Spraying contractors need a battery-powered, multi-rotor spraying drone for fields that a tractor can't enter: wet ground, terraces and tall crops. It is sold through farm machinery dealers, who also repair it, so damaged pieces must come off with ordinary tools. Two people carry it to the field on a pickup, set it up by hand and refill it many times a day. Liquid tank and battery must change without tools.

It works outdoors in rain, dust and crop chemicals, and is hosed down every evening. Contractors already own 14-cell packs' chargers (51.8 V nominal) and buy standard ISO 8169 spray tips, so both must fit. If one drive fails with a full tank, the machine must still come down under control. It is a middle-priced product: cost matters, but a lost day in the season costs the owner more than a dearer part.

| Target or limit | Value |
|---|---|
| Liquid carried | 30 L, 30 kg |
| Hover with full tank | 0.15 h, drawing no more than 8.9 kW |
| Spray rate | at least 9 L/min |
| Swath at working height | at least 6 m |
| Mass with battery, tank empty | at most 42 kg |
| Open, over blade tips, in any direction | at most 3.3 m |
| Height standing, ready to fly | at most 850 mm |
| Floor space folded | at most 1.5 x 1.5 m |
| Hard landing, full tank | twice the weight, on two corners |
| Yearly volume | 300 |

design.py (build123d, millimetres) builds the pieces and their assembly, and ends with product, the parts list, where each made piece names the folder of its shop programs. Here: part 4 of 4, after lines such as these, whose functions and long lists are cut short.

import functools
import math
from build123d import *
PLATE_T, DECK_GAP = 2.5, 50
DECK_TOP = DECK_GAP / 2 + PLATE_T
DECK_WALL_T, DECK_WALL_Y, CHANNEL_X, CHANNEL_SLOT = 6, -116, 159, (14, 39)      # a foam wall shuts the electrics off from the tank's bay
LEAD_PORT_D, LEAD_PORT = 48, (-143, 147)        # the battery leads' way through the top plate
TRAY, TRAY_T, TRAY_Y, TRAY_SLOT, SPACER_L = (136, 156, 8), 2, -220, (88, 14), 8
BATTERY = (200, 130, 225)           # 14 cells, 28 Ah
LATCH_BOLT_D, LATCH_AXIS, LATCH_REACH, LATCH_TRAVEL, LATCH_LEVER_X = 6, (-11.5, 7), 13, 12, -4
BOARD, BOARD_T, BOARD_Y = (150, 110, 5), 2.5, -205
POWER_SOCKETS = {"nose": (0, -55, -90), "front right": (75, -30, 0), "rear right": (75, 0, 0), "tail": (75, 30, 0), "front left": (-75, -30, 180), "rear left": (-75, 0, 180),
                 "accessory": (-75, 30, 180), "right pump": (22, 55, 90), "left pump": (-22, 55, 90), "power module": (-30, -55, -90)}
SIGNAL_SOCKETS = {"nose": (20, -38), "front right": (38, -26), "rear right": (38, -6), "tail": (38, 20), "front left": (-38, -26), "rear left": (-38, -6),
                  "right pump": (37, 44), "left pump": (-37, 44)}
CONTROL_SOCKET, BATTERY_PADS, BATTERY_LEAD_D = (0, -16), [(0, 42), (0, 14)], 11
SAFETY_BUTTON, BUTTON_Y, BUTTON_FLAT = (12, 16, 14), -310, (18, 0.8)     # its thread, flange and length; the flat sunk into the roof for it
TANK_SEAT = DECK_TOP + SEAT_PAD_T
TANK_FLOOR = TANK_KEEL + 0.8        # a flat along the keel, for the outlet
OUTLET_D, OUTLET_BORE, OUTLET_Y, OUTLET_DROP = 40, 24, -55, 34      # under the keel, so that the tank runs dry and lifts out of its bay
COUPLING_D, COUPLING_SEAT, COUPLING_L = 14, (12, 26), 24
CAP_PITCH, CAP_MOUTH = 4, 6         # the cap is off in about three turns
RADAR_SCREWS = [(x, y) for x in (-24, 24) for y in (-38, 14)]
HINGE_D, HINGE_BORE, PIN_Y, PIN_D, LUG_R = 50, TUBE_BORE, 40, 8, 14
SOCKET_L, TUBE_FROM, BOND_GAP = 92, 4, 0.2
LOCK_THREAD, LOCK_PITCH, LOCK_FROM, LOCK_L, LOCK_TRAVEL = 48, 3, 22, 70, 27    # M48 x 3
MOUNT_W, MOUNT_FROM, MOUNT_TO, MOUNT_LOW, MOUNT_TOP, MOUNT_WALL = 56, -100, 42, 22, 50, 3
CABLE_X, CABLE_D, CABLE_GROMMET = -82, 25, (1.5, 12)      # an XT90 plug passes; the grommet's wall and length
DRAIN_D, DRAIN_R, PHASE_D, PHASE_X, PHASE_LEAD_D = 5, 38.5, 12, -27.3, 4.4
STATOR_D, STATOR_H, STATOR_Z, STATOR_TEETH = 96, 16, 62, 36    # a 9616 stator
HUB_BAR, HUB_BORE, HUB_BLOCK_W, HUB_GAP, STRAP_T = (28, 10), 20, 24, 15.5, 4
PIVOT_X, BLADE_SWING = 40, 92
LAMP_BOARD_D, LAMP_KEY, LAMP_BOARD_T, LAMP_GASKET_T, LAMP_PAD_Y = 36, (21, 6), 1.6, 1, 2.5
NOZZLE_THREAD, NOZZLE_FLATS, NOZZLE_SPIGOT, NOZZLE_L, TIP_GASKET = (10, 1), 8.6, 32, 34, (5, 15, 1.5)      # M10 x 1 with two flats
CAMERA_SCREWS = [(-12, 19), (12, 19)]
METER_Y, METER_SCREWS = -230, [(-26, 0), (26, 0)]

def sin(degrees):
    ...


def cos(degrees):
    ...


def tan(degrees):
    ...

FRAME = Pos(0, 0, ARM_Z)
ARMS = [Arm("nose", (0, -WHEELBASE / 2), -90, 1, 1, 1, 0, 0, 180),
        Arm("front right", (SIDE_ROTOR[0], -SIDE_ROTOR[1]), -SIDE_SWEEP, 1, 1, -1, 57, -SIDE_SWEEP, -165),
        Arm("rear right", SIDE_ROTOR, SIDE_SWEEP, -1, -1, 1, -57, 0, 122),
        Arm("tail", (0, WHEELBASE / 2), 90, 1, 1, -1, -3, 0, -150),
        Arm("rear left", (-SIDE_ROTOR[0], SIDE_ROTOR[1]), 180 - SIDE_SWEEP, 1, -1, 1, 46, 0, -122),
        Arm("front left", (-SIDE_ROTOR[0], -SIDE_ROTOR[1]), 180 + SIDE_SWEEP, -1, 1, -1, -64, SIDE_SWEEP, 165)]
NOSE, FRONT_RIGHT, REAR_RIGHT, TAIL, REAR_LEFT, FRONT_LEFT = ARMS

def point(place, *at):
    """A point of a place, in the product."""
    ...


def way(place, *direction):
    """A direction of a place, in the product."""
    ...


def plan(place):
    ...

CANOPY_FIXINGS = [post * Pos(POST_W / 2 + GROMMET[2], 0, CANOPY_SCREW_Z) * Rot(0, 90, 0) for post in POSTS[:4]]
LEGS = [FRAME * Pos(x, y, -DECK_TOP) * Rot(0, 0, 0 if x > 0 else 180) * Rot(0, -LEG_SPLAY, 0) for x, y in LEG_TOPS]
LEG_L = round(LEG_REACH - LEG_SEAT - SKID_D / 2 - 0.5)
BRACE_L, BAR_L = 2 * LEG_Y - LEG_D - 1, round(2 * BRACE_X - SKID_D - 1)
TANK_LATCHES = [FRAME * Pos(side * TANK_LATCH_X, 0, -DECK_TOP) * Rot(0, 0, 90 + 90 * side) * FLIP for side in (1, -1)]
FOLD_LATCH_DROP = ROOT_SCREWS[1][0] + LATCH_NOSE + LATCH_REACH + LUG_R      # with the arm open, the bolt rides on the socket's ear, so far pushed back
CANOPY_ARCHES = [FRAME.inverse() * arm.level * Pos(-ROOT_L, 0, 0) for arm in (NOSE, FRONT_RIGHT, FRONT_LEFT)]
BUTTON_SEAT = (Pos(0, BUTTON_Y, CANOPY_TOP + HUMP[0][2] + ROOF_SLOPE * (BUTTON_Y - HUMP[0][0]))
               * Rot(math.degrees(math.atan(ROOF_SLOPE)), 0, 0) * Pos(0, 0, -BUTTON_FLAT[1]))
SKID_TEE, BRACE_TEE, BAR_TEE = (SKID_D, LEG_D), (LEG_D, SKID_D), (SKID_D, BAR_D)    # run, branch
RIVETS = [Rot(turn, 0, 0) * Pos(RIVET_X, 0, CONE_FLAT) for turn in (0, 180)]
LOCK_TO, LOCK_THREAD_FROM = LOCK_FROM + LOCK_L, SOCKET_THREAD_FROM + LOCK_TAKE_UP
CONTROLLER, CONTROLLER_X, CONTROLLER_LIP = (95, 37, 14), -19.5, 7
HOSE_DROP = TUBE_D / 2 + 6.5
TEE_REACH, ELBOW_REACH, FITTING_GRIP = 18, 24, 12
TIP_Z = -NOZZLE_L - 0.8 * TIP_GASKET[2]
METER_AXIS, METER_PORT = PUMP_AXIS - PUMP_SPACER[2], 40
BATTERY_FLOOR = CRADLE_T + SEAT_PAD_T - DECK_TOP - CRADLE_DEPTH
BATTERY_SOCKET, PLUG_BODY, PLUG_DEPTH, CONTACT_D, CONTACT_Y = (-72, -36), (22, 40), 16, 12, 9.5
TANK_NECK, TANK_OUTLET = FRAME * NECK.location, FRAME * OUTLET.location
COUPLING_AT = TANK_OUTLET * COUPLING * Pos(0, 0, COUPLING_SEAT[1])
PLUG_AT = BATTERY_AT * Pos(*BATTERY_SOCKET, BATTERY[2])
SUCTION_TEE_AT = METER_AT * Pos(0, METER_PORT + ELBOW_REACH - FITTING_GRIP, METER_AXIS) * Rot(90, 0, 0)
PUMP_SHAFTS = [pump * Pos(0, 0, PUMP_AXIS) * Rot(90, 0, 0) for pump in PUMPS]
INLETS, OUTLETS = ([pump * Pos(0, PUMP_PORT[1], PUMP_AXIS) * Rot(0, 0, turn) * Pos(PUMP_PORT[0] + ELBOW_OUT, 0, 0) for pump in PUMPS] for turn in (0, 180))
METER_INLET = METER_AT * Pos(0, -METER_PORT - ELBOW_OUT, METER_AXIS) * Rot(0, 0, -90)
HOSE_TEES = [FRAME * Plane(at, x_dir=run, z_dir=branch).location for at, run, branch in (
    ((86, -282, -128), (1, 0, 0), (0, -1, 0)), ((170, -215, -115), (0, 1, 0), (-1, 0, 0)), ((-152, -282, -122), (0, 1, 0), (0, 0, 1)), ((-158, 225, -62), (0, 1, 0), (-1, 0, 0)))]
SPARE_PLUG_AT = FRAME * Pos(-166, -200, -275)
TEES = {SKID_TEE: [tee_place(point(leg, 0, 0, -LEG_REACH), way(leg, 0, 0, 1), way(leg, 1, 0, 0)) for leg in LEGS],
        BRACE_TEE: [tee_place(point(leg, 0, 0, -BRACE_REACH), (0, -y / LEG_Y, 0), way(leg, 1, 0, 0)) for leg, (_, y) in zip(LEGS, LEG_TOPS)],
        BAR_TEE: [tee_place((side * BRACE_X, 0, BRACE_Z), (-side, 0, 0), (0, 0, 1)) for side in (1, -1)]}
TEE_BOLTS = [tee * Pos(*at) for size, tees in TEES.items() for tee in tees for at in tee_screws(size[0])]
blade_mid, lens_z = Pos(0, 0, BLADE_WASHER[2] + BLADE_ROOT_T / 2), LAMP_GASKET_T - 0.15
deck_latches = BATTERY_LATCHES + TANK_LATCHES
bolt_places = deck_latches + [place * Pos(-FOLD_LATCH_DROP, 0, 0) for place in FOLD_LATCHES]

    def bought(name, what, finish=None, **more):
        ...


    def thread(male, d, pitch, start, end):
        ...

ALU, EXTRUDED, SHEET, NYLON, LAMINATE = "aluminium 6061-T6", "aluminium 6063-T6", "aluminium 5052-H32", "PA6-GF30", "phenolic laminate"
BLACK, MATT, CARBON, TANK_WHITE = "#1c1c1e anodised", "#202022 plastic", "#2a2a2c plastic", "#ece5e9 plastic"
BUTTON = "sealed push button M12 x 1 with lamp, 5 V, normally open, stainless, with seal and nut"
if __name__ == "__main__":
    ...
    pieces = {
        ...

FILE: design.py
        **bought("Positioning unit", "dual-antenna RTK satellite receiver 12 V 2 W", "#3a3d42 paint", grams=60),
        **bought("Radio receiver", "2.4 GHz control and video receiver 12 V 3 W, with a powered camera port", MATT, grams=30),
        **bought("Power module", "power module 14S to 12 V 4 A and 5 V 3 A, with battery voltage sensing", MATT, grams=45),
        **bought("CAN hub", "CAN hub, cased circuit board 12 V 1 W, with four 12 V outlets", MATT, grams=50),
        **bought("Satellite antenna", "helical GNSS antenna on M6 stud", MATT, grams=28, threads=[thread(True, 6, 1, (0, 0, 0), (0, 0, -11))]),
        **bought("Camera", "FPV camera with two lamps 12 V 6 W", MATT, grams=70, threads=[thread(False, 3, 0.5, (x, 0, 0), (x, 0, 8)) for x, _ in CAMERA_SCREWS]),
        **bought("Height radar", "24 GHz terrain radar, CAN, 12 V 2 W", MATT, grams=95, threads=[thread(False, 3, 0.5, (*at, 0), (*at, -8)) for at in RADAR_SCREWS]),
        **bought("Safety button", BUTTON, "stainless steel", material="stainless steel 304", grams=12,
                 threads=[thread(True, SAFETY_BUTTON[0], 1, (0, 0, 0), (0, 0, -SAFETY_BUTTON[2]))]),
        **bought("Button nut", BUTTON, "stainless steel", material="stainless steel 304", grams=1.3, threads=[thread(False, SAFETY_BUTTON[0], 1, (0, 0, 0), (0, 0, 3))]),
        **bought("Canopy grommet", "rubber shoulder grommet 3 x 6 x 8", "black rubber", material="rubber EPDM", grams=0.3),
        **bought("Cable grommet", "rubber cable grommet 15 x 19", "black rubber", material="rubber EPDM", grams=0.8),
        **bought("Lead grommet", "rubber cable grommet 44 x 48", "black rubber", material="rubber EPDM", grams=1.5),
        **bought("Arm grommet", "long rubber cable grommet 22 x 25 x 12", "black rubber", material="rubber EPDM", grams=2),
        **bought("Phase grommet", "rubber cable grommet 9.6 x 12", "black rubber", material="rubber EPDM", grams=0.4),
        **bought("Spacer", "hexagon spacer M3 x 8, aluminium", "aluminium", material=ALU, grams=0.5, threads=[thread(False, 3, 0.5, (0, 0, 0), (0, 0, SPACER_L))]),
        **bought("Radar plate screw", "TAPPING 3.5x13"),
        # Each screw that ends in a tapped hole is locked: by medium thread lock, or by a nylon patch where it passes the lens or the canopy
        **{name: {"bought": size, "finish": "stainless steel"} for name, size in {
            "Post screw": "ISO7380 M4x8", "Latch post screw": "ISO7380 M4x10", "Clamp bolt": "ISO4762 M5x65", "Spacer screw": "ISO7380 M3x6", "Canopy screw": "ISO7380 M3x16",
            "Bracket screw": "ISO7380 M4x12", "Sensor screw": "ISO7380 M3x8", "Meter screw": "ISO7380 M4x10", "Pump screw": "ISO7380 M4x12",
            "Leg bolt": "ISO4762 M5x65", "Clip post bolt": "ISO4762 M5x70", "Leg screw": "ISO4762 M4x40", "Tee screw": "ISO4762 M4x40",
            "Collar screw": "ISO7380 M3x16", "Root screw": "ISO4762 M4x30", "Mount screw": "ISO4762 M4x20", "Cover screw": "ISO7380 M3x8",
            "Base screw": "ISO4762 M4x35", "Shaft screw, thread lock": "ISO7380 M5x10", "Hub screw, thread lock": "ISO4762 M4x16", "Lens screw": "ISO7380 M3x10",
            "Foot screw": "ISO7380 M4x16", "Yoke screw": "ISO4762 M5x16", "Clamp nut": "ISO7040 M5", "Antenna nut": "ISO7040 M6",
            "Bracket nut": "ISO10511 M4", "Leg nut": "ISO10511 M4", "Tee nut": "ISO10511 M4", "Collar nut": "ISO10511 M3",
            "Root nut": "ISO10511 M4", "Hinge nut": "ISO7040 M6", "Latch screw": "ISO7380 M4x8", "Pivot bolt, thread lock": "ISO7380 M8x30", "Stem nut": "ISO4035 M12"}.items()},
    }

    # ------------------------------------------------------------ names of copies
    def some(name, *numbers):
        return [f"{name}-{n}" for n in numbers]

    def run(name, count, first=1):
        return some(name, *range(first, first + count))

    PER_ARM = {"Tube clamp": 2, "Root screw": 2, "Root nut": 2, "Hinge bush": 2, "Hose tie": 2, "Mount screw": 4, "Cover screw": 2, "Base screw": 4,
               "Bearing outer ring": 2, "Bearing inner ring": 2, "Hub screw, thread lock": 4, "Blade washer": 2, "blade": 2, "Wave washer": 2, "Pivot sleeve": 2,
               "Pivot bolt, thread lock": 2, "Blade bush": 2, "Lead bush": 2, "Tube rivet": 2, "Nozzle nut": 2,
               "Lens screw": 2, "Foot screw": 2, "Nozzle body": 2, "Tip gasket": 2, "Nozzle tip": 2, "Nozzle cap": 2}

    def kind(arm, name):
        """Root, stub, tube and blade stand for the kind that an arm has."""
        return {"root": "End hinge root" if arm.end else "Side hinge root", "stub": "Stub tube" if arm.roll > 0 else "Left stub tube",
                "tube": "End arm tube" if arm.end else "Side arm tube" if arm.roll > 0 else "Left side arm tube",
                "blade": "CCW propeller blade" if arm.spin > 0 else "CW propeller blade"}.get(name, name)

    def of(arm, *names):
        """An arm's copies of these pieces."""
        copies = []
        for name in names:
            alike, count = [a for a in ARMS if kind(a, name) == kind(arm, name)], PER_ARM.get(name, 1)
            copies += run(kind(arm, name), count, alike.index(arm) * count + 1)
        return copies

    # ------------------------------------------------------------ bodies, joints and drives
    UP, DOWN = [0, 0, 1], [0, 0, -1]
    UNLOCKED = 360 * LOCK_TRAVEL / LOCK_PITCH

    def stowed(arm):
        """Sleeve undone, and the blades laid together and turned out of the way."""
        return {f"{arm.name} lock": UNLOCKED, f"{arm.name} rotor": (arm.stow - 90 - arm.prop + 180) % 360 - 180, f"{arm.name} blade 1": 90, f"{arm.name} blade 2": -90}

    # The rear side arms fold first, then the front side arms, then nose and tail.
    FOLDED_BEFORE = {FRONT_RIGHT: [REAR_RIGHT], FRONT_LEFT: [REAR_LEFT], NOSE: [REAR_RIGHT, FRONT_RIGHT], TAIL: [REAR_LEFT, FRONT_LEFT]}

    bodies, joints, joins, stops, drives = {"frame": []}, [], [], [], []
    for arm in ARMS:
        name, (root,), (tube,) = arm.name, of(arm, "root"), of(arm, "tube")
        bodies[f"{name} arm"] = of(arm, "Hinge socket", "Hinge pin", "Hinge nut", "tube", "Hose tie", "Motor mount", "Mount cap", "Mount screw", "Speed controller",
                                   "Controller cover", "Cover screw", "Motor base", "Base screw", "Motor stator", "Phase grommet", "Bearing outer ring", "Lamp gasket", "Lamp board",
                                   "Lamp lens", "Lens screw", "Hanger foot", "Foot screw", "Hanger stem", "Hanger yoke", "Yoke screw", "Nozzle body", "Tip gasket", "Nozzle tip",
                                   "Nozzle cap", "Nozzle nut", "Stem nut", "Hanger tee", "Stem tie", "Tube rivet", "Sleeve ring", "Arm grommet") + of(arm, "Lead bush")[1:]
        bodies[f"{name} sleeve"] = of(arm, "Lock sleeve")
        bodies[f"{name} rotor"] = of(arm, "Motor bell", "Motor rotor", "Motor shaft", "Bearing inner ring", "Bell spacer", "Bearing spacer", "Shaft washer", "Shaft screw, thread lock",
                                     "Propeller hub", "Hub screw, thread lock", "Hub strap", "Blade washer", "Wave washer", "Pivot sleeve", "Pivot bolt, thread lock")
        after = {joint: value for first in FOLDED_BEFORE.get(arm, []) for joint, value in {**stowed(first), f"{first.name} fold": first.fold}.items()}
        # The sleeve holds an arm open. Folded, a side arm sits in its clip; at nose and tail a spring bolt drops into the socket's ear.
        joints += [
            {"name": f"{name} fold", "type": "hinge", "on": "frame", "moves": f"{name} arm", "at": point(arm.pin, 0, 0, 0), "axis": way(arm.hinge, 0, 0, 1),
             "range": [0, arm.fold], "after": {**after, **stowed(arm)}, "holds_by": [*of(arm, "Lock sleeve"), root]},
            {"name": f"{name} lock", "type": "screw", "on": f"{name} arm", "moves": f"{name} sleeve", "at": point(arm.hinge, LOCK_TO - 20, 0, 0),
             "axis": way(arm.hinge, 1, 0, 0), "pitch": LOCK_PITCH, "range": [0, UNLOCKED],      # a turn and a half more, and the sleeve slides loose on the tube
             "holds_by": of(arm, "Sleeve ring", "Lock sleeve")},
            {"name": f"{name} rotor", "type": "hinge", "on": f"{name} arm", "moves": f"{name} rotor", "at": point(arm.motor, 0, 0, STATOR_Z), "axis": UP}]
        drives.append({"joint": f"{name} rotor", "by": of(arm, "Motor stator", "Motor rotor"), "rated": 4.5, "peak": 9, "speed": 27000})
        stops += [{"joint": f"{name} fold", "at": at, "between": [*of(arm, "Hinge socket"), root]} for at in (0, arm.fold)]
        stops.append({"joint": f"{name} lock", "at": 0, "between": [*of(arm, "Lock sleeve"), root]})
        for k, (place, blade, eye, washer) in enumerate(zip(arm.blades, of(arm, "blade"), of(arm, "Blade bush"), of(arm, "Wave washer")), 1):
            bodies[f"{name} blade {k}"] = [blade, eye]
            joins.append([eye, blade, "press"])
            joints.append({"name": f"{name} blade {k}", "type": "hinge", "on": f"{name} rotor", "moves": f"{name} blade {k}", "at": point(place, 0, 0, HUB_GAP / 2),
                           "axis": UP, "range": [-BLADE_SWING, BLADE_SWING], "holds_by": [washer, blade]})
            stops += [{"joint": f"{name} blade {k}", "at": at, "between": [blade, *of(arm, "Propeller hub")]} for at in (-BLADE_SWING, BLADE_SWING)]
        for one, others, how in (("stub", "Tube clamp", "clamp"), ("stub", "root", "clamp"), ("root", "Root dowel", "press"), ("root", "Hinge bush", "press"),
                                 ("tube", "Hinge socket", "glue"), ("Hinge socket", "Tube rivet", "stake"),
                                 ("tube", "Motor mount", "clamp"), ("tube", "Mount cap", "clamp"), ("tube", "Hose tie", "tie"), ("Hanger stem", "Stem tie", "tie"), ("Hanger tee", "Stem tie", "tie"),
                                 ("Motor mount", "Speed controller", "glue"), ("Motor mount", "Arm grommet", "press"),
                                 ("Motor base", "Motor stator", "glue"), ("Motor base", "Phase grommet", "press"),
                                 ("Motor bell", "Motor shaft", "press"), ("Motor bell", "Motor rotor", "glue")):
            joins += [[*of(arm, one), other, how] for other in of(arm, others)]
        joins += [[*of(arm, "Motor base"), outer, how] for outer, how in zip(of(arm, "Bearing outer ring"), ("press", "glue"))]
        joins += [[seat, liner, "press"] for seat, liner in zip((root, tube), of(arm, "Lead bush"))] + [[of(arm, "Tube clamp")[0], *of(arm, "Clamp dowel"), "press"]]

    # Pulled back and turned, a latch's bolt rests open; its spring and that rest are inside the bought unit.
    LATCH_NAMES = ["right battery latch", "left battery latch", "right tank latch", "left tank latch", "nose latch", "tail latch"]
    for k, (name, place) in enumerate(zip(LATCH_NAMES, bolt_places), 1):
        pair, shut = [f"Latch bolt-{k}", f"Latch housing-{k}"], 0 if place in deck_latches else FOLD_LATCH_DROP
        bodies[name] = pair[:1]
        joints.append({"name": name, "type": "slide", "on": "frame", "moves": name, "at": point(place, 0, *LATCH_AXIS), "axis": way(place, 1, 0, 0),
                       "range": [shut - LATCH_TRAVEL, shut], **({} if shut else {"holds_by": pair})})
        stops += [{"joint": name, "at": at, "between": pair} for at in (shut - LATCH_TRAVEL, shut)]
    followers = [{"joint": f"{arm.name} latch", "between": [f"Latch bolt-{k}", *of(arm, "Hinge socket")], "toward": 1} for k, arm in ((5, NOSE), (6, TAIL))]

    for k, side in enumerate(("right", "left"), 1):
        bodies[f"{side} pump shaft"] = some("Pump rotor", k)
        joints.append({"name": f"{side} pump", "type": "hinge", "on": "frame", "moves": f"{side} pump shaft", "at": point(PUMP_SHAFTS[k - 1], 0, 0, 0), "axis": [0, -1, 0]})
        drives.append({"joint": f"{side} pump", "by": [f"Pump-{k}", f"Pump rotor-{k}"], "rated": 0.3, "peak": 0.4, "speed": 18000})
        joins += [[f"Pump elbow-{k}", f"Pump-{k}", "press"], [f"Suction elbow-{k}", f"Pump-{k}", "press"],
                  [f"Seat pad-{k}", "Top plate-1", "glue"], ["Tank-1", f"Seat pad-{k}", "rests"],
                  [f"Seat pad-{k + 2}", "Battery cradle-1", "glue"], ["Battery-1", f"Seat pad-{k + 2}", "rests"],
                  [f"Leg clip collar-{k}", f"Leg-{2 * k - 1}", "clamp"], [f"Post clip collar-{k}", f"Clip post-{k}", "clamp"], [f"Radar hanger-{k}", "Cross bar-1", "clamp"],
                  [f"Leg clip collar-{k}", f"Leg clip-{k}", "clamp"], [f"Post clip collar-{k}", f"Post clip-{k}", "clamp"]]
    joins += [[f"Rail spacer-{k}", f"Side rail-{(k + 3) // 4}", "glue"] for k in range(1, 9)] + [[f"Pump spacer-{k}", f"Pump pad-{(k + 3) // 4}", "press"] for k in range(1, 9)]
    joins += [[f"Skid sleeve-{k}", f"Skid-{(k + 1) // 2}", "glue"] for k in range(1, 5)]
    joins += [[f"Cable grommet-{k}", "Bottom plate-1", "press"] for k in range(1, 5)] + [["Lead grommet-1", "Top plate-1", "press"]]
    joins += [[copy, "Bottom plate-1", "press"] for copy in run("Clinch nut", 14)] + [[copy, "Top plate-1", "press"] for copy in run("Clinch nut", 2, 15)]
    joins += [["Deck wall-1", "Bottom plate-1", "glue"], ["Sill seal-1", "Top plate-1", "glue"], ["Bay trim-1", "Top plate-1", "glue"]]
    joins += [[f"Arch seal-{k}", *of(arm, "stub"), "press"] for k, arm in enumerate((NOSE, FRONT_RIGHT, FRONT_LEFT), 1)]
    MODULE_NAMES = ["Flight controller-1", "Positioning unit-1", "Radio receiver-1", "Power module-1", "CAN hub-1"]
    for k, unit in enumerate(MODULE_NAMES, 1):
        joins += [[f"Module pad-{k}", "Electronics tray-1" if k <= 3 else "Bottom plate-1", "glue"], [unit, f"Module pad-{k}", "glue"]]
    joins += [["Suction tee-1", "Flow meter-1", "press"], ["Suction elbow-3", "Flow meter-1", "press"], ["Hose coupling-1", "Outlet filter-1", "press"], *([contact, "Battery-1", "press"] for contact in run("Plug contact", 2)),
              ["Filler ring-1", "Tank-1", "weld"], ["Outlet boss-1", "Tank-1", "weld"], ["Inlet strainer-1", "Filler ring-1", "rests"], ["Cap gasket-1", "Tank cap-1", "press"]]
    bodies["tank cap"] = ["Tank cap-1", "Cap gasket-1", "Cap vent-1", "Vent nut-1"]
    joints.append({"name": "tank cap", "type": "screw", "on": "frame", "moves": "tank cap", "at": point(TANK_NECK, 0, 0, -10), "axis": way(TANK_NECK, 0, 0, 1),
                   "pitch": CAP_PITCH, "range": [0, 360 * 3.5], "comes_out": True})

    # ------------------------------------------------------------ order of assembly
    def put(copies, origin=None, travel=30, **more):
        return {"put": copies, **({"from": origin, "travel": travel} if origin else {}), **more}

    def group(name, steps, origin, travel):
        return [{"group": name, "steps": steps}, put([f"@{name}"], origin, travel)]

    def tee_steps(name, size, half):
        return [put(some(name, 2 * k + 1 + half), way(tee, 0, 0, 2 * half - 1), 20) for k, tee in enumerate(TEES[size])]

    def tee_bolt_steps(numbers):
        return [step for n in numbers for step in (put(run("Tee screw", 2, n), way(TEE_BOLTS[n], 0, 0, 1), 45), put(run("Tee nut", 2, n), way(TEE_BOLTS[n], 0, 0, -1), 12))]

    AFT, AHEAD, RIGHT, LEFT = [0, 1, 0], [0, -1, 0], [1, 0, 0], [-1, 0, 0]
    order = [
        put(["Bottom plate-1"]), put(run("Clinch nut", 14), UP), put(run("Cable grommet", 4), UP),
        put(run("Spacer", 4), UP), put(run("Spacer screw", 4), DOWN),
        put(run("Frame post", 8), UP), put(run("Post screw", 6), DOWN),
        *group("camera", [put(["Camera bracket-1"]), put(["Camera-1"], AHEAD), put(run("Sensor screw", 2), AFT)], AHEAD, 80),
        put(["Battery cradle-1"], DOWN), put(run("Bracket screw", 6), UP), put(run("Bracket nut", 6), DOWN, 110), put(run("Latch post screw", 2), DOWN, 110),
        put(run("Pump pad", 2), DOWN), put(run("Pump spacer", 8), DOWN), *(put([f"Pump-{k}", f"Pump rotor-{k}"], DOWN, 70) for k in (1, 2)), put(run("Pump screw", 8), DOWN, 70),
        put(run("Pump elbow", 2), LEFT, 15), put(run("Suction elbow", 2), RIGHT, 15),
        *group("meter", [put(["Flow meter-1"]), put(["Suction tee-1"], AFT), put(["Suction elbow-3"], AHEAD)], DOWN, 70), put(run("Meter screw", 2), DOWN, 60),
        put(["Power board-1"], UP), put(run("Spacer screw", 4, 9), UP), put(run("Module pad", 2, 4), UP), put(MODULE_NAMES[3:], UP),
        put(run("Side rail", 2), UP), put(run("Rail spacer", 8), UP, 60), put(["Deck wall-1"], UP, 60),
        put(some("Tube clamp", *range(1, 13, 2)), UP), put(run("Clamp dowel", 6), UP), put(run("Stub tube", 4) + run("Left stub tube", 2), UP, 40), put(some("Tube clamp", *range(2, 13, 2)), UP),
        *group("top deck", [put(["Top plate-1"]), put(run("Clinch nut", 2, 15), DOWN), put(["Lead grommet-1"], UP), put(["Bay trim-1"], UP),
                            put(run("Spacer", 4, 5), UP), put(run("Spacer screw", 4, 5), DOWN),
                            put(run("Satellite antenna", 2), UP), put(run("Antenna nut", 2), DOWN)], UP, 40),
        put(run("Post screw", 6, 7), UP), put(run("Clamp bolt", 24), UP, 70), put(run("Clamp nut", 2), path=[[0, 0, -12], [0, -70, 0]]), put(run("Clamp nut", 22, 3), DOWN, 10),
        put(run("Leg socket", 4), DOWN), put(run("Leg bolt", 6), UP, 70), put(run("Clip post", 2), UP), put(run("Clip post bolt", 2), UP, 150),
        *(put([f"Post clip collar-{k}", f"Post clip-{k}"], UP, 50) for k in (1, 2)), *(put([f"Arch seal-{k}"], way(place, 1, 0, 0), 70) for k, place in enumerate(CANOPY_ARCHES, 1))]
    for k, place in enumerate(LEGS, 1):
        order += [put([f"Leg-{k}"], way(place, 0, 0, -1), 50), put([f"Leg screw-{k}"], way(place, 0, -1, 0), 45), put([f"Leg nut-{k}"], way(place, 0, 1, 0), 12)]
    order += [
        *(put([f"Leg clip collar-{k}", f"Leg clip-{k}"], way(LEGS[2 * k - 2], 0, 0, -1), LEG_L) for k in (1, 2)),
        *tee_steps("Brace tee", BRACE_TEE, 0), *(put([f"Side brace-{k}"], way(LEGS[2 * k - 2], 1, 0, 0)) for k in (1, 2)), *tee_steps("Brace tee", BRACE_TEE, 1), *tee_bolt_steps(range(9, 17, 2)),
        *tee_steps("Skid tee", SKID_TEE, 0), *(put([f"Skid-{k}"], way(LEGS[2 * k - 2], 1, 0, 0)) for k in (1, 2)), *tee_steps("Skid tee", SKID_TEE, 1), *tee_bolt_steps(range(1, 9, 2)),
        put(some("Skid sleeve", 1, 3), AHEAD, 170), put(some("Skid sleeve", 2, 4), AFT, 170), *tee_steps("Bar tee", BAR_TEE, 0),
        {"group": "radar", "steps": [put(["Cross bar-1"]), put(["Radar hanger-2"], RIGHT, 130), put(["Radar hanger-1"], RIGHT, 90), put(run("Collar screw", 2), AHEAD), put(run("Collar nut", 2), AFT),
                         put(["Radar plate-1"], DOWN), put(run("Radar plate screw", 2), DOWN), put(["Height radar-1"], DOWN), put(run("Sensor screw", 4, 3), UP)]},
        put(["@radar"], path=[[0, 0, 110], [BAR_L + 60, 0, 0]]),
        *tee_steps("Bar tee", BAR_TEE, 1), *tee_bolt_steps((17, 19))]

    for arm in ARMS:
        out, over, under = way(arm.level, 1, 0, 0), way(arm.pin, 0, 0, 1), way(arm.pin, 0, 0, -1)
        inward, bushes, outer_rings, inner_rings = way(arm.level, -1, 0, 0), of(arm, "Hinge bush"), of(arm, "Bearing outer ring"), of(arm, "Bearing inner ring")
        liners, fold_latch = of(arm, "Lead bush"), [put([f"Latch {part}-{5 + (arm is TAIL)}" for part in ("housing", "bolt")], under, 20)] if arm.end else []
        order += [
            *group(f"{arm.name} root", [put(of(arm, "root")), put(bushes[:1], over, 15), put(bushes[1:], under, 15), put(liners[:1], out, 70)], out, 60),
            put(of(arm, "Root dowel"), way(arm.hinge, 0, -1, 0), 12), put(of(arm, "Root screw"), over, 35), *fold_latch, put(of(arm, "Root nut"), under, 12),
            *group(f"{arm.name} tube", [put(of(arm, "Hinge socket")), put(of(arm, "Sleeve ring"), out, 50), put(of(arm, "tube"), out, 100), put(liners[1:], inward, 30),
                                        *(put([copy], way(arm.hinge * at, 0, 0, 1), 12) for copy, at in zip(of(arm, "Tube rivet"), RIVETS))], out, 50),
            put(of(arm, "Hinge pin"), over, 60), put(of(arm, "Hinge nut"), under, 14), put(of(arm, "Lock sleeve"), out, arm.length + MOUNT_TO),
            {"group": f"{arm.name} bell", "steps": [put(of(arm, "Motor bell")), put(of(arm, "Motor shaft"), UP, 50), put(of(arm, "Motor rotor"), DOWN), put(of(arm, "Bell spacer"), DOWN, 40)]},
            {"group": f"{arm.name} motor", "steps": [put(of(arm, "Motor base")), put([outer_rings[0], inner_rings[0]], DOWN, 12), put(of(arm, "Bearing spacer"), UP),
                                                     put([outer_rings[1], inner_rings[1]], UP, 12),
                                                     put(of(arm, "Phase grommet"), UP), put(of(arm, "Motor stator"), UP), put([f"@{arm.name} bell"], UP, 40), put(of(arm, "Shaft washer"), DOWN, 10), put(of(arm, "Shaft screw, thread lock"), DOWN, 15)]},
            *group(f"{arm.name} drive", [put(of(arm, "Motor mount")), put(of(arm, "Arm grommet"), UP, 40), put(of(arm, "Speed controller"), UP), put(of(arm, "Controller cover"), UP), put(of(arm, "Cover screw"), UP, 12),
                                         put([f"@{arm.name} motor"], UP), put(of(arm, "Base screw"), DOWN, 60)], UP, 30),
            put(of(arm, "Mount cap"), DOWN), put(of(arm, "Mount screw"), DOWN), put(of(arm, "Lamp gasket"), out),
            *group(f"{arm.name} lamp", [put(of(arm, "Lamp lens")), put(of(arm, "Lamp board"), inward, 10)], out, 20), put(of(arm, "Lens screw"), out),
            put(of(arm, "Hanger foot"), DOWN), put(of(arm, "Foot screw"), DOWN), *group(f"{arm.name} stem", [put(of(arm, "Hanger stem")), put(of(arm, "Stem nut"), UP)], DOWN, 20),
            *group(f"{arm.name} yoke", [put(of(arm, "Hanger yoke")), *(put([of(arm, part)[k] for part in ("Nozzle body", "Tip gasket", "Nozzle tip", "Nozzle cap")], DOWN, 40) for k in (0, 1)),
                                        put(of(arm, "Nozzle nut"), UP)], DOWN, 20),
            put(of(arm, "Yoke screw"), DOWN, 40), put(of(arm, "Hanger tee"), way(arm.tee, 0, 1, 0)), put(of(arm, "Hose tie", "Stem tie"), in_place="tied")]
    order += [
        put(run("Hose tee", 4), DOWN), put(["Accessory plug-1"], DOWN),
        put(["Electronics tray-1"], UP), put(run("Spacer screw", 4, 13), UP), put(run("Module pad", 3), UP), put(MODULE_NAMES[:3], UP), put(["Sill seal-1"], UP),         *group("canopy", [put(["Canopy-1"]), put(["Safety button-1"], way(BUTTON_SEAT, 0, 0, 1)), put(["Button nut-1"], way(BUTTON_SEAT, 0, 0, -1))], UP, 140),
        *(put([f"Canopy {piece}-{k}"], way(place, 0, 0, 1), 20) for piece in ("grommet", "screw") for k, place in enumerate(CANOPY_FIXINGS, 1)),
        put(run("Seat pad", 2), UP), *group("tank", [put(["Tank-1"]), put(["Filler ring-1"], way(TANK_NECK, 0, 0, 1)), put(["Outlet boss-1"], DOWN),
                                                    put(["Outlet gasket-1"], DOWN), put(["Outlet filter-1"], DOWN, 80)], UP, 500), put(["Hose coupling-1"], AHEAD),
        put(["Inlet strainer-1"], way(TANK_NECK, 0, 0, 1), 70),
        *group("cap", [put(["Tank cap-1"]), put(["Cap gasket-1"], way(TANK_NECK, 0, 0, -1)), put(["Cap vent-1"], way(TANK_NECK, 0, 0, 1)),
                       put(["Vent nut-1"], way(TANK_NECK, 0, 0, -1))], way(TANK_NECK, 0, 0, 1), 30),
        put(run("Seat pad", 2, 3), UP, 170), put(["Battery-1"], UP, 170), put(["Battery plug-1", *run("Plug contact", 2)], UP),
        *(put([f"Latch housing-{k}", f"Latch bolt-{k}"], way(place, -1, 0, 0) if place in TANK_LATCHES else UP, 15) for k, place in enumerate(deck_latches, 1)),
        put(run("Latch post screw", 2, 3) + run("Latch screw", 2), UP), *(put(run("Latch screw", 2, n), path=[[0, 0, -25], [side * 120, 0, 0]]) for n, side in ((3, 1), (5, -1))),
        put(run("Propeller hub", 6), UP), put(run("Hub screw, thread lock", 24), UP), put(run("Pivot sleeve", 12), UP), put(run("Blade washer", 12), UP),
        *(step for arm in ARMS for blade, eye in zip(of(arm, "blade"), of(arm, "Blade bush")) for step in group(f"{blade} with bush", [put([blade]), put([eye], UP, 15)], UP, 30)),
        put(run("Wave washer", 12), UP), put(run("Hub strap", 6), UP), put(run("Pivot bolt, thread lock", 12), UP, 35)]

    # ------------------------------------------------------------ cables and hoses
    def cable(d, finish, corners, radius=None):
        """A cable through (body, point) corners, each rounded as far as its neighbours leave room."""
        spots = [Vector(*at) for _, at in corners]
        legs = [b - a for a, b in zip(spots, spots[1:])]
        halves = [0, *(tan(a.get_angle(b) / 2) for a, b in zip(legs, legs[1:])), 0]
        room = [(leg.length - 0.5) / max(a + b, 1e-6) for leg, a, b in zip(legs, halves, halves[1:])]
        through = [[corners[0][0], spots[0], legs[0]]]
        for k, (before, after) in enumerate(zip(legs, legs[1:]), 1):
            reach = halves[k] * min(radius or 5 * d, room[k - 1], room[k])
            ends = [(spots[k] - before.normalized() * reach, before), (spots[k] + after.normalized() * reach, after)] if reach > 1 else [(spots[k], after)]
            through += [[corners[k][0], at, heading] for at, heading in ends if (at - through[-1][1]).length > 1]
        through = [spot for spot in through if (spot[1] - spots[-1]).length > 1] + [[corners[-1][0], spots[-1], legs[-1]]]
        return {"d": d, "finish": finish, "through": [[body, [round(v, 2) for v in at], [round(v, 4) for v in heading.normalized()]] for body, at, heading in through]}

    def on(body, place, *points):
        return [(body, point(place, *at)) for at in points]

    def deck(*points):
        return on("frame", FRAME, *points)

    def beside(points, aside, up):
        """A run that lies beside and above another."""
        flat = [Vector(b[0] - a[0], b[1] - a[1]).normalized() for a, b in zip(points, points[1:])]
        return [(x - aside * (a.Y + b.Y) / (1 + a.dot(b)), y + aside * (a.X + b.X) / (1 + a.dot(b)), z + up) for (x, y, z), a, b in zip(points, flat[:1] + flat, flat + flat[-1:])]

    def mirrored(points, side):
        return [(side * x, y, z) for x, y, z in points]

    def port(body, place, *direction):
        """Where a hose sits in a tee, and how far it runs straight out."""
        return on(body, place, *([v * reach for v in direction] for reach in (TEE_REACH - FITTING_GRIP, TEE_REACH, TEE_REACH + 27)))

    RED, BLACK_LEAD, HOSE = "#b8241c rubber", "black rubber", "clear"
    OUTLET_Z, PORT_Z = TANK_FLOOR - OUTLET_DROP, METER_AXIS - DECK_TOP
    BOARD_TOP = SPACER_L + BOARD_T - DECK_GAP / 2
    PAIR_Z, PAIR_Y, SIGNAL_UP, ALLEY_X, HIGH_LEAD_Z = BOARD_TOP + 5.5, 3.2, 6.5, 111, 19
    LEADS_END = MOUNT_LOW + MOUNT_WALL + CONTROLLER[2] - CONTROLLER_LIP

    def mouth(name, z=PAIR_Z):
        return POWER_SOCKETS[name][0], BOARD_Y + POWER_SOCKETS[name][1], z

    def rising(at, height):
        """A lead that rises from an upright socket."""
        return [(at[0], BOARD_Y + at[1], z) for z in (BOARD_TOP + 6, height)]

    def on_axis(arm, x):
        return (*plan(arm.level * Pos(x, 0, 0)), PAIR_Z)

    REAR_WAY = [(128, BOARD_Y, PAIR_Z), (CHANNEL_X, -168, PAIR_Z), (CHANNEL_X, 100, PAIR_Z), (ALLEY_X, 165, PAIR_Z)]
    WAYS = {NOSE: [], FRONT_RIGHT: [on_axis(FRONT_RIGHT, -157)], FRONT_LEFT: [on_axis(FRONT_LEFT, -157)],
            REAR_RIGHT: [*REAR_WAY, on_axis(REAR_RIGHT, -168)], REAR_LEFT: [*mirrored(REAR_WAY, -1), on_axis(REAR_LEFT, -168)],
            TAIL: [(98, -175, PAIR_Z), (CHANNEL_X, -130, 8), (CHANNEL_X, 100, 8), (ALLEY_X, 165, 8), (ALLEY_X, 276, 8), (0, 276, PAIR_Z)]}
    tee_a, tee_b, tee_c, tee_d = HOSE_TEES
    HOSE_FEEDS = {NOSE: port("frame", tee_a, 0, 0, 1), FRONT_RIGHT: port("frame", tee_b, -1, 0, 0),
                  REAR_RIGHT: port("frame", tee_b, 1, 0, 0) + deck((158, -110, -62), (158, 215, -62)), FRONT_LEFT: port("frame", tee_c, -1, 0, 0) + deck((-205, -325, -95)),
                  REAR_LEFT: port("frame", tee_d, 0, 0, 1), TAIL: port("frame", tee_d, 1, 0, 0) + deck((-120, 320, -62))}

    def slack(arm, phase):
        """Loose turns inside the arm's tube, which pay out as the arm folds"""
        radius, step, quarters = 14, 20, 12 if arm.end else 16
        return [(SOCKET_L + 14 + step * k - arm.length, radius * cos(phase + 90 * k), radius * sin(phase + 90 * k)) for k in range(quarters + 1)]

    # 51.8 V, 172 A in hover with a full tank, 300 A lasting, 540 A for seconds: battery, plug, two 35 mm2 leads, coated power board.
    #   Pulling the plug isolates all; the radio disarms the motors, and their signals then stay locked until the safety button is pressed.
    #   Each motor: XT90 socket, two 6 mm2 leads (29 A in hover, 90 A for seconds), its 120 A speed controller, three 4 mm2 phase leads; PWM from the flight controller.
    #   An arm's three leads lie in a braided sleeve from the deck to the motor, and all signal plugs are packed with silicone grease.
    #   Each pump: 2.3 A at full flow, 5 A fuse, XT30 socket, its own driver; PWM likewise. Accessory: 10 A fuse, XT60 socket. Power module: 3 A fuse, XT30 socket.
    # 12 V, 4 A from the power module, 1.2 A taken: CAN hub, and from its outlets radar, positioning unit and radio receiver.
    # The camera takes its 12 V from the receiver's camera port.
    # 5 V, 3 A from the power module, 1 A taken: flight controller, and on its inputs flow meter, empty-tank switch and safety button.
    #   Only data runs from the flight controller to CAN hub, positioning unit and receiver.
    # 12 V, 0.1 A from each speed controller: its arm's lamp.
    cables = []
    for arm in ARMS:
        body, centre = f"{arm.name} arm", [mouth(arm.name), *WAYS[arm], on_axis(arm, -20)]
        for d, finish, aside, up, x, phase in ((5, RED, PAIR_Y, 0, CABLE_X, 0), (5, BLACK_LEAD, -PAIR_Y, 0, CABLE_X, 180), (3, BLACK_LEAD, 0, SIGNAL_UP, CABLE_X - 5.5, 90)):
            inside = beside(centre, aside, up)
            if up:
                inside = [*rising(SIGNAL_SOCKETS[arm.name], 5), (*inside[0][:2], 5), *inside[1:]]
            start, *end = ((along, aside, PAIR_Z + up) for along in (LOCK_THREAD_FROM + 5 - arm.length, x - 45, x))
            cables.append(cable(d, finish, deck(*inside) + on(body, arm.motor, start, *slack(arm, phase), *end, (x, aside, LEADS_END)), 4 * d))
        cables += [cable(PHASE_LEAD_D, BLACK_LEAD, on(body, arm.motor, *((PHASE_X + 2.55 * cos(a), 2.55 * sin(a), z) for z in (LEADS_END + CONTROLLER_LIP, STATOR_Z)))) for a in (0, 120, 240)]
        cables += [cable(1.6, finish, on(body, arm.motor, (CABLE_X + 5.5, y, LEADS_END), (CABLE_X + 5.5, y, 0), (MOUNT_TO + lens_z, y, 0))) for finish, y in ((RED, LAMP_PAD_Y), (BLACK_LEAD, -LAMP_PAD_Y))]
        ties = [(x + end, 0, -HOSE_DROP) for x in arm.ties for end in (-14, 14)]
        cables.append(cable(8, HOSE, HOSE_FEEDS[arm] + on("frame", arm.level, (0, arm.side * PIN_Y, -56)) + on(body, arm.level, (110, 0, -40))
                            + on(body, arm.motor, *ties[:2], (sum(arm.ties) / 2, 0, -36), *ties[2:], (-150, 0, -34), (-75, 0, -38)) + port(body, arm.tee, 0, 0, 1)[::-1], 60))
        for nozzle_at in arm.nozzles:
            side = math.copysign(1, (arm.tee.inverse() * nozzle_at).position.X)
            cables.append(cable(6, HOSE, port(body, arm.tee, side, 0, 0) + on(body, nozzle_at, (0, 0, 60), (0, 0, NOZZLE_SPIGOT), (0, 0, NOZZLE_SPIGOT - FITTING_GRIP + 1)), 60))

    # The battery leads arch from their pads and dip again, clear under the edges of the hatch
    LOW_LEAD_Z, ARCH_CORNER_Z, DIP_X = 6, 27, -105
    for finish, y, port_y, z, dip_y, pad in ((RED, -CONTACT_Y, 153, HIGH_LEAD_Z, -177, BATTERY_PADS[0]), (BLACK_LEAD, CONTACT_Y, 165, LOW_LEAD_Z, -191, BATTERY_PADS[1])):
        over_pad = (pad[0], BOARD_Y + pad[1])
        cables.append(cable(BATTERY_LEAD_D, finish, on("frame", PLUG_AT, (-CONTACT_D / 2, y, 8)) + deck(
            (LEAD_PORT[0], port_y, BATTERY_FLOOR + BATTERY[2] + 8), (LEAD_PORT[0], port_y, z), (-CHANNEL_X, 90, z), (-CHANNEL_X, over_pad[1] + 22, z),
            (DIP_X, dip_y, LOW_LEAD_Z), (*over_pad, ARCH_CORNER_Z), (*over_pad, BOARD_TOP)), 3.05 * BATTERY_LEAD_D))
    SAG_Z = -170
    for side, name, inlet in ((1, "right pump", INLETS[0]), (-1, "left pump", INLETS[1])):
        cables += [cable(4, BLACK_LEAD, deck(mouth(name, -12), *mirrored([(22, -135, -12), (87, -135, -12), (87, -135, -52), (87, -200, -52)], side))),
                   cable(2.5, BLACK_LEAD, deck(*rising(SIGNAL_SOCKETS[name], 3), *mirrored([(90, -130.5, 3), (90, -130.5, -72), (90, -200, -72)], side))),
                   cable(2, BLACK_LEAD, deck(*mirrored([(28.5, -236, 47), (71, -236, 42), (80, -228, 30), (107, -207, 30)], side))),
                   cable(12, HOSE, on("frame", SUCTION_TEE_AT, (side * FITTING_GRIP, 0, 0), (side * 64, 0, 0), (side * 64, SAG_Z - PORT_Z, 0))
                         + on("frame", inlet, (0, 0, SAG_Z - PORT_Z), (0, 0, -FITTING_GRIP)), 40)]
    cables += [
        cable(5, BLACK_LEAD, deck(mouth("accessory", -11), (-94, -175, -11), (-94, -137, -11), (-94, -137, -95), (-178, -205, -135)) + on("frame", SPARE_PLUG_AT, (0, 0, 50), (0, 0, 0))),
        cable(4, BLACK_LEAD, deck(mouth("power module", -12), (-30, -275, -12), (-65, -275, -15.5))),
        cable(4, BLACK_LEAD, deck(*rising(CONTROL_SOCKET, 10), (49, -204, 14), (49, -204, 53), (52, -174, 48), (34.5, -174, 48))),                                 # PWM
        cable(3, BLACK_LEAD, deck((-65, -283, -15.5), (-53, -283, -15.5), (-53, -283, 10), (-49, -204, 10), (-49, -204, 53), (-52, -178, 48), (-34.5, -178, 48))),  # 5 V
        cable(3, BLACK_LEAD, deck((-65, -291, -15.5), (-35, -291, -19), (35, -291, -19), (63.5, -292, -16))),                                                      # 12 V
        cable(2.5, BLACK_LEAD, deck((63.5, -276.5, -16), (50, -276.5, -16), (50, -276.5, 0), (50, -220, 0), (50, -220, 47), (28.5, -220, 47))),                    # 12 V, positioning unit
        cable(2.5, BLACK_LEAD, deck((63.5, -280, -16), (50, -280, -16), (50, -280, 18), (50, -254, 18), (50, -254, 46), (50, -272, 46), (24.5, -272, 46))),         # 12 V, receiver
        cable(3, BLACK_LEAD, deck((63.5, -273, -16), (54, -273, -16), (54, -273, 11), (43, -214, 20), (43, -214, 59), (48, -164, 53), (34.5, -164, 48))),           # CAN
        cable(2.5, BLACK_LEAD, deck((-28.5, -214, 47), (-39, -214, 47), (-44, -186, 47), (-34.5, -186, 47))),                                                      # position
        cable(2.5, BLACK_LEAD, deck((-24.5, -264, 46), (-57, -264, 43), (-57, -236, 49), (-57, -166, 48), (-34.5, -166, 48))),                                                      # radio
        cable(3, BLACK_LEAD, deck((38, -309, -56), (38, -309, -39), (42, -286, -39), (42, -286, 18), (43, -257, 18), (43, -257, 46), (24.5, -264, 46))),            # camera, to the receiver
        cable(2.5, BLACK_LEAD, deck((20, METER_Y, -50), (45, METER_Y, -50), (50, -170, -44), (89.5, -140, -44), (89.5, -140, 18), (43, -182, 18), (43, -182, 47), (34.5, -182, 47))),      # flow meter
        cable(2.5, BLACK_LEAD, deck((10, OUTLET_Y, OUTLET_Z), (30, OUTLET_Y, OUTLET_Z), (30, -125, OUTLET_Z), (30, -125, -130), (94, -137, -95), (94, -137, 21.5), (82, -160, 21.5),
                                    (43, -188, 21.5), (43, -188, 47), (34.5, -188, 47))),        # empty-tank switch
        cable(2, BLACK_LEAD, on("frame", FRAME * BUTTON_SEAT, (0, 0, -SAFETY_BUTTON[2]), (0, 0, -28), (-20, 0, -28), (-20, 0, -9))
              + deck((-20, -158, 63), (-48, -158, 63), (-48, -158, 48), (-34.5, -158, 48))),        # safety button
        cable(3, BLACK_LEAD, deck((63.5, -283.5, -16), (45, -281, -16), (45, -281, -38), (52, -185, -37), (150, -160, -37), (224, -120, -243), (224, -60, -409), (205, -60, -409)), 40),     # radar
        *(cable(3, BLACK_LEAD, deck((-24.5, y, 46.5), (x, y, 46.5), (x, -242, 52), (x, -242, 5), (x, -282, 5), (x, -282, -41), (x - 16, -299, -46), (x - 16, -299, -117), (tip, -304, -182)))
          for x, y, tip in ((-42, -274, -50), (-46.5, -280, -74))),                                                                                                # the receiver's aerials
        cable(12, HOSE, on("frame", COUPLING_AT, (0, 0, COUPLING_L - FITTING_GRIP)) + deck((0, -150, OUTLET_Z), (0, -150, -240))
              + on("frame", METER_INLET, (0, 0, SAG_Z - PORT_Z), (0, 0, -FITTING_GRIP)), 42),
        cable(8, HOSE, on("frame", OUTLETS[0], (0, 0, -FITTING_GRIP)) + on("frame", tee_a, (OUTLETS[0].position.X - tee_a.position.X, 0, 0)) + port("frame", tee_a, -1, 0, 0)[:1], 27),
        cable(8, HOSE, port("frame", tee_a, 1, 0, 0)[:1] + deck((130, -282, -128), (126, -215, -115)) + port("frame", tee_b, 0, 0, 1)[:1], 25),
        cable(8, HOSE, on("frame", OUTLETS[1], (0, 0, -FITTING_GRIP)) + port("frame", tee_c, 0, 0, 1)[:1]),
        cable(8, HOSE, port("frame", tee_c, 1, 0, 0) + deck((-158, -110, -62)) + port("frame", tee_d, -1, 0, 0)[::-1], 80)]

    # ------------------------------------------------------------ the product
    flying = {**{f"{arm.name} rotor": arm.spin * 1440 for arm in ARMS}, "right pump": 1440, "left pump": 1440}
    SIDE_ARMS = [REAR_RIGHT, REAR_LEFT, FRONT_RIGHT, FRONT_LEFT]
    stowing = {joint: value + flying.get(joint, 0) for arm in ARMS for joint, value in stowed(arm).items()}
    folding = [{f"{arm.name} fold": arm.fold for arm in pair} for pair in (SIDE_ARMS[:2], SIDE_ARMS[2:], (NOSE, TAIL))]
    product = {
        "name": "Six-rotor 30 L agricultural spraying drone",
        "yearly": 300,
        "pieces": pieces, "bodies": bodies, "joins": joins, "joints": joints, "stops": stops, "followers": followers, "drives": drives, "cables": cables, "order": order,
        "balances": True,
        "tools": [{"on": "Tank-1", "at": point(FRAME, 0, 0, TANK_SEAT), "payload_kg": 30}],
        "carries": [{"on": ["Tank-1"], "newtons": 300}],
        "show": [{"light": True, "seconds": 0.3}, {"move": flying, "seconds": 3, "steady": True}, {"move": stowing, "seconds": 1},
                 *({"move": move, "seconds": 0.8} for move in folding)],
        "spec": {"grams": 33550, "volts": 51.8, "watts": 8900, "run_hours": 0.15, "use": "outdoor, wet", "rpm": 2800,
                 "loads": [{"on": "Propeller hub-2", "newtons": 265, "way": UP}],       # peak thrust, and a fifth for gusts
                 "flows": [{"of": "water", "bar": 0.05, "in": point(TANK_NECK, 0, 0, -10), "out": point(COUPLING_AT, 0, 0, COUPLING_L - 4), "bore": 8},
                           {"of": "water", "bar": 10, "in": point(NOSE.nozzles[0], 0, 0, NOZZLE_SPIGOT - 2), "out": point(NOSE.nozzles[0], 0, 0, TIP_Z - 14), "bore": 1}]},
    }
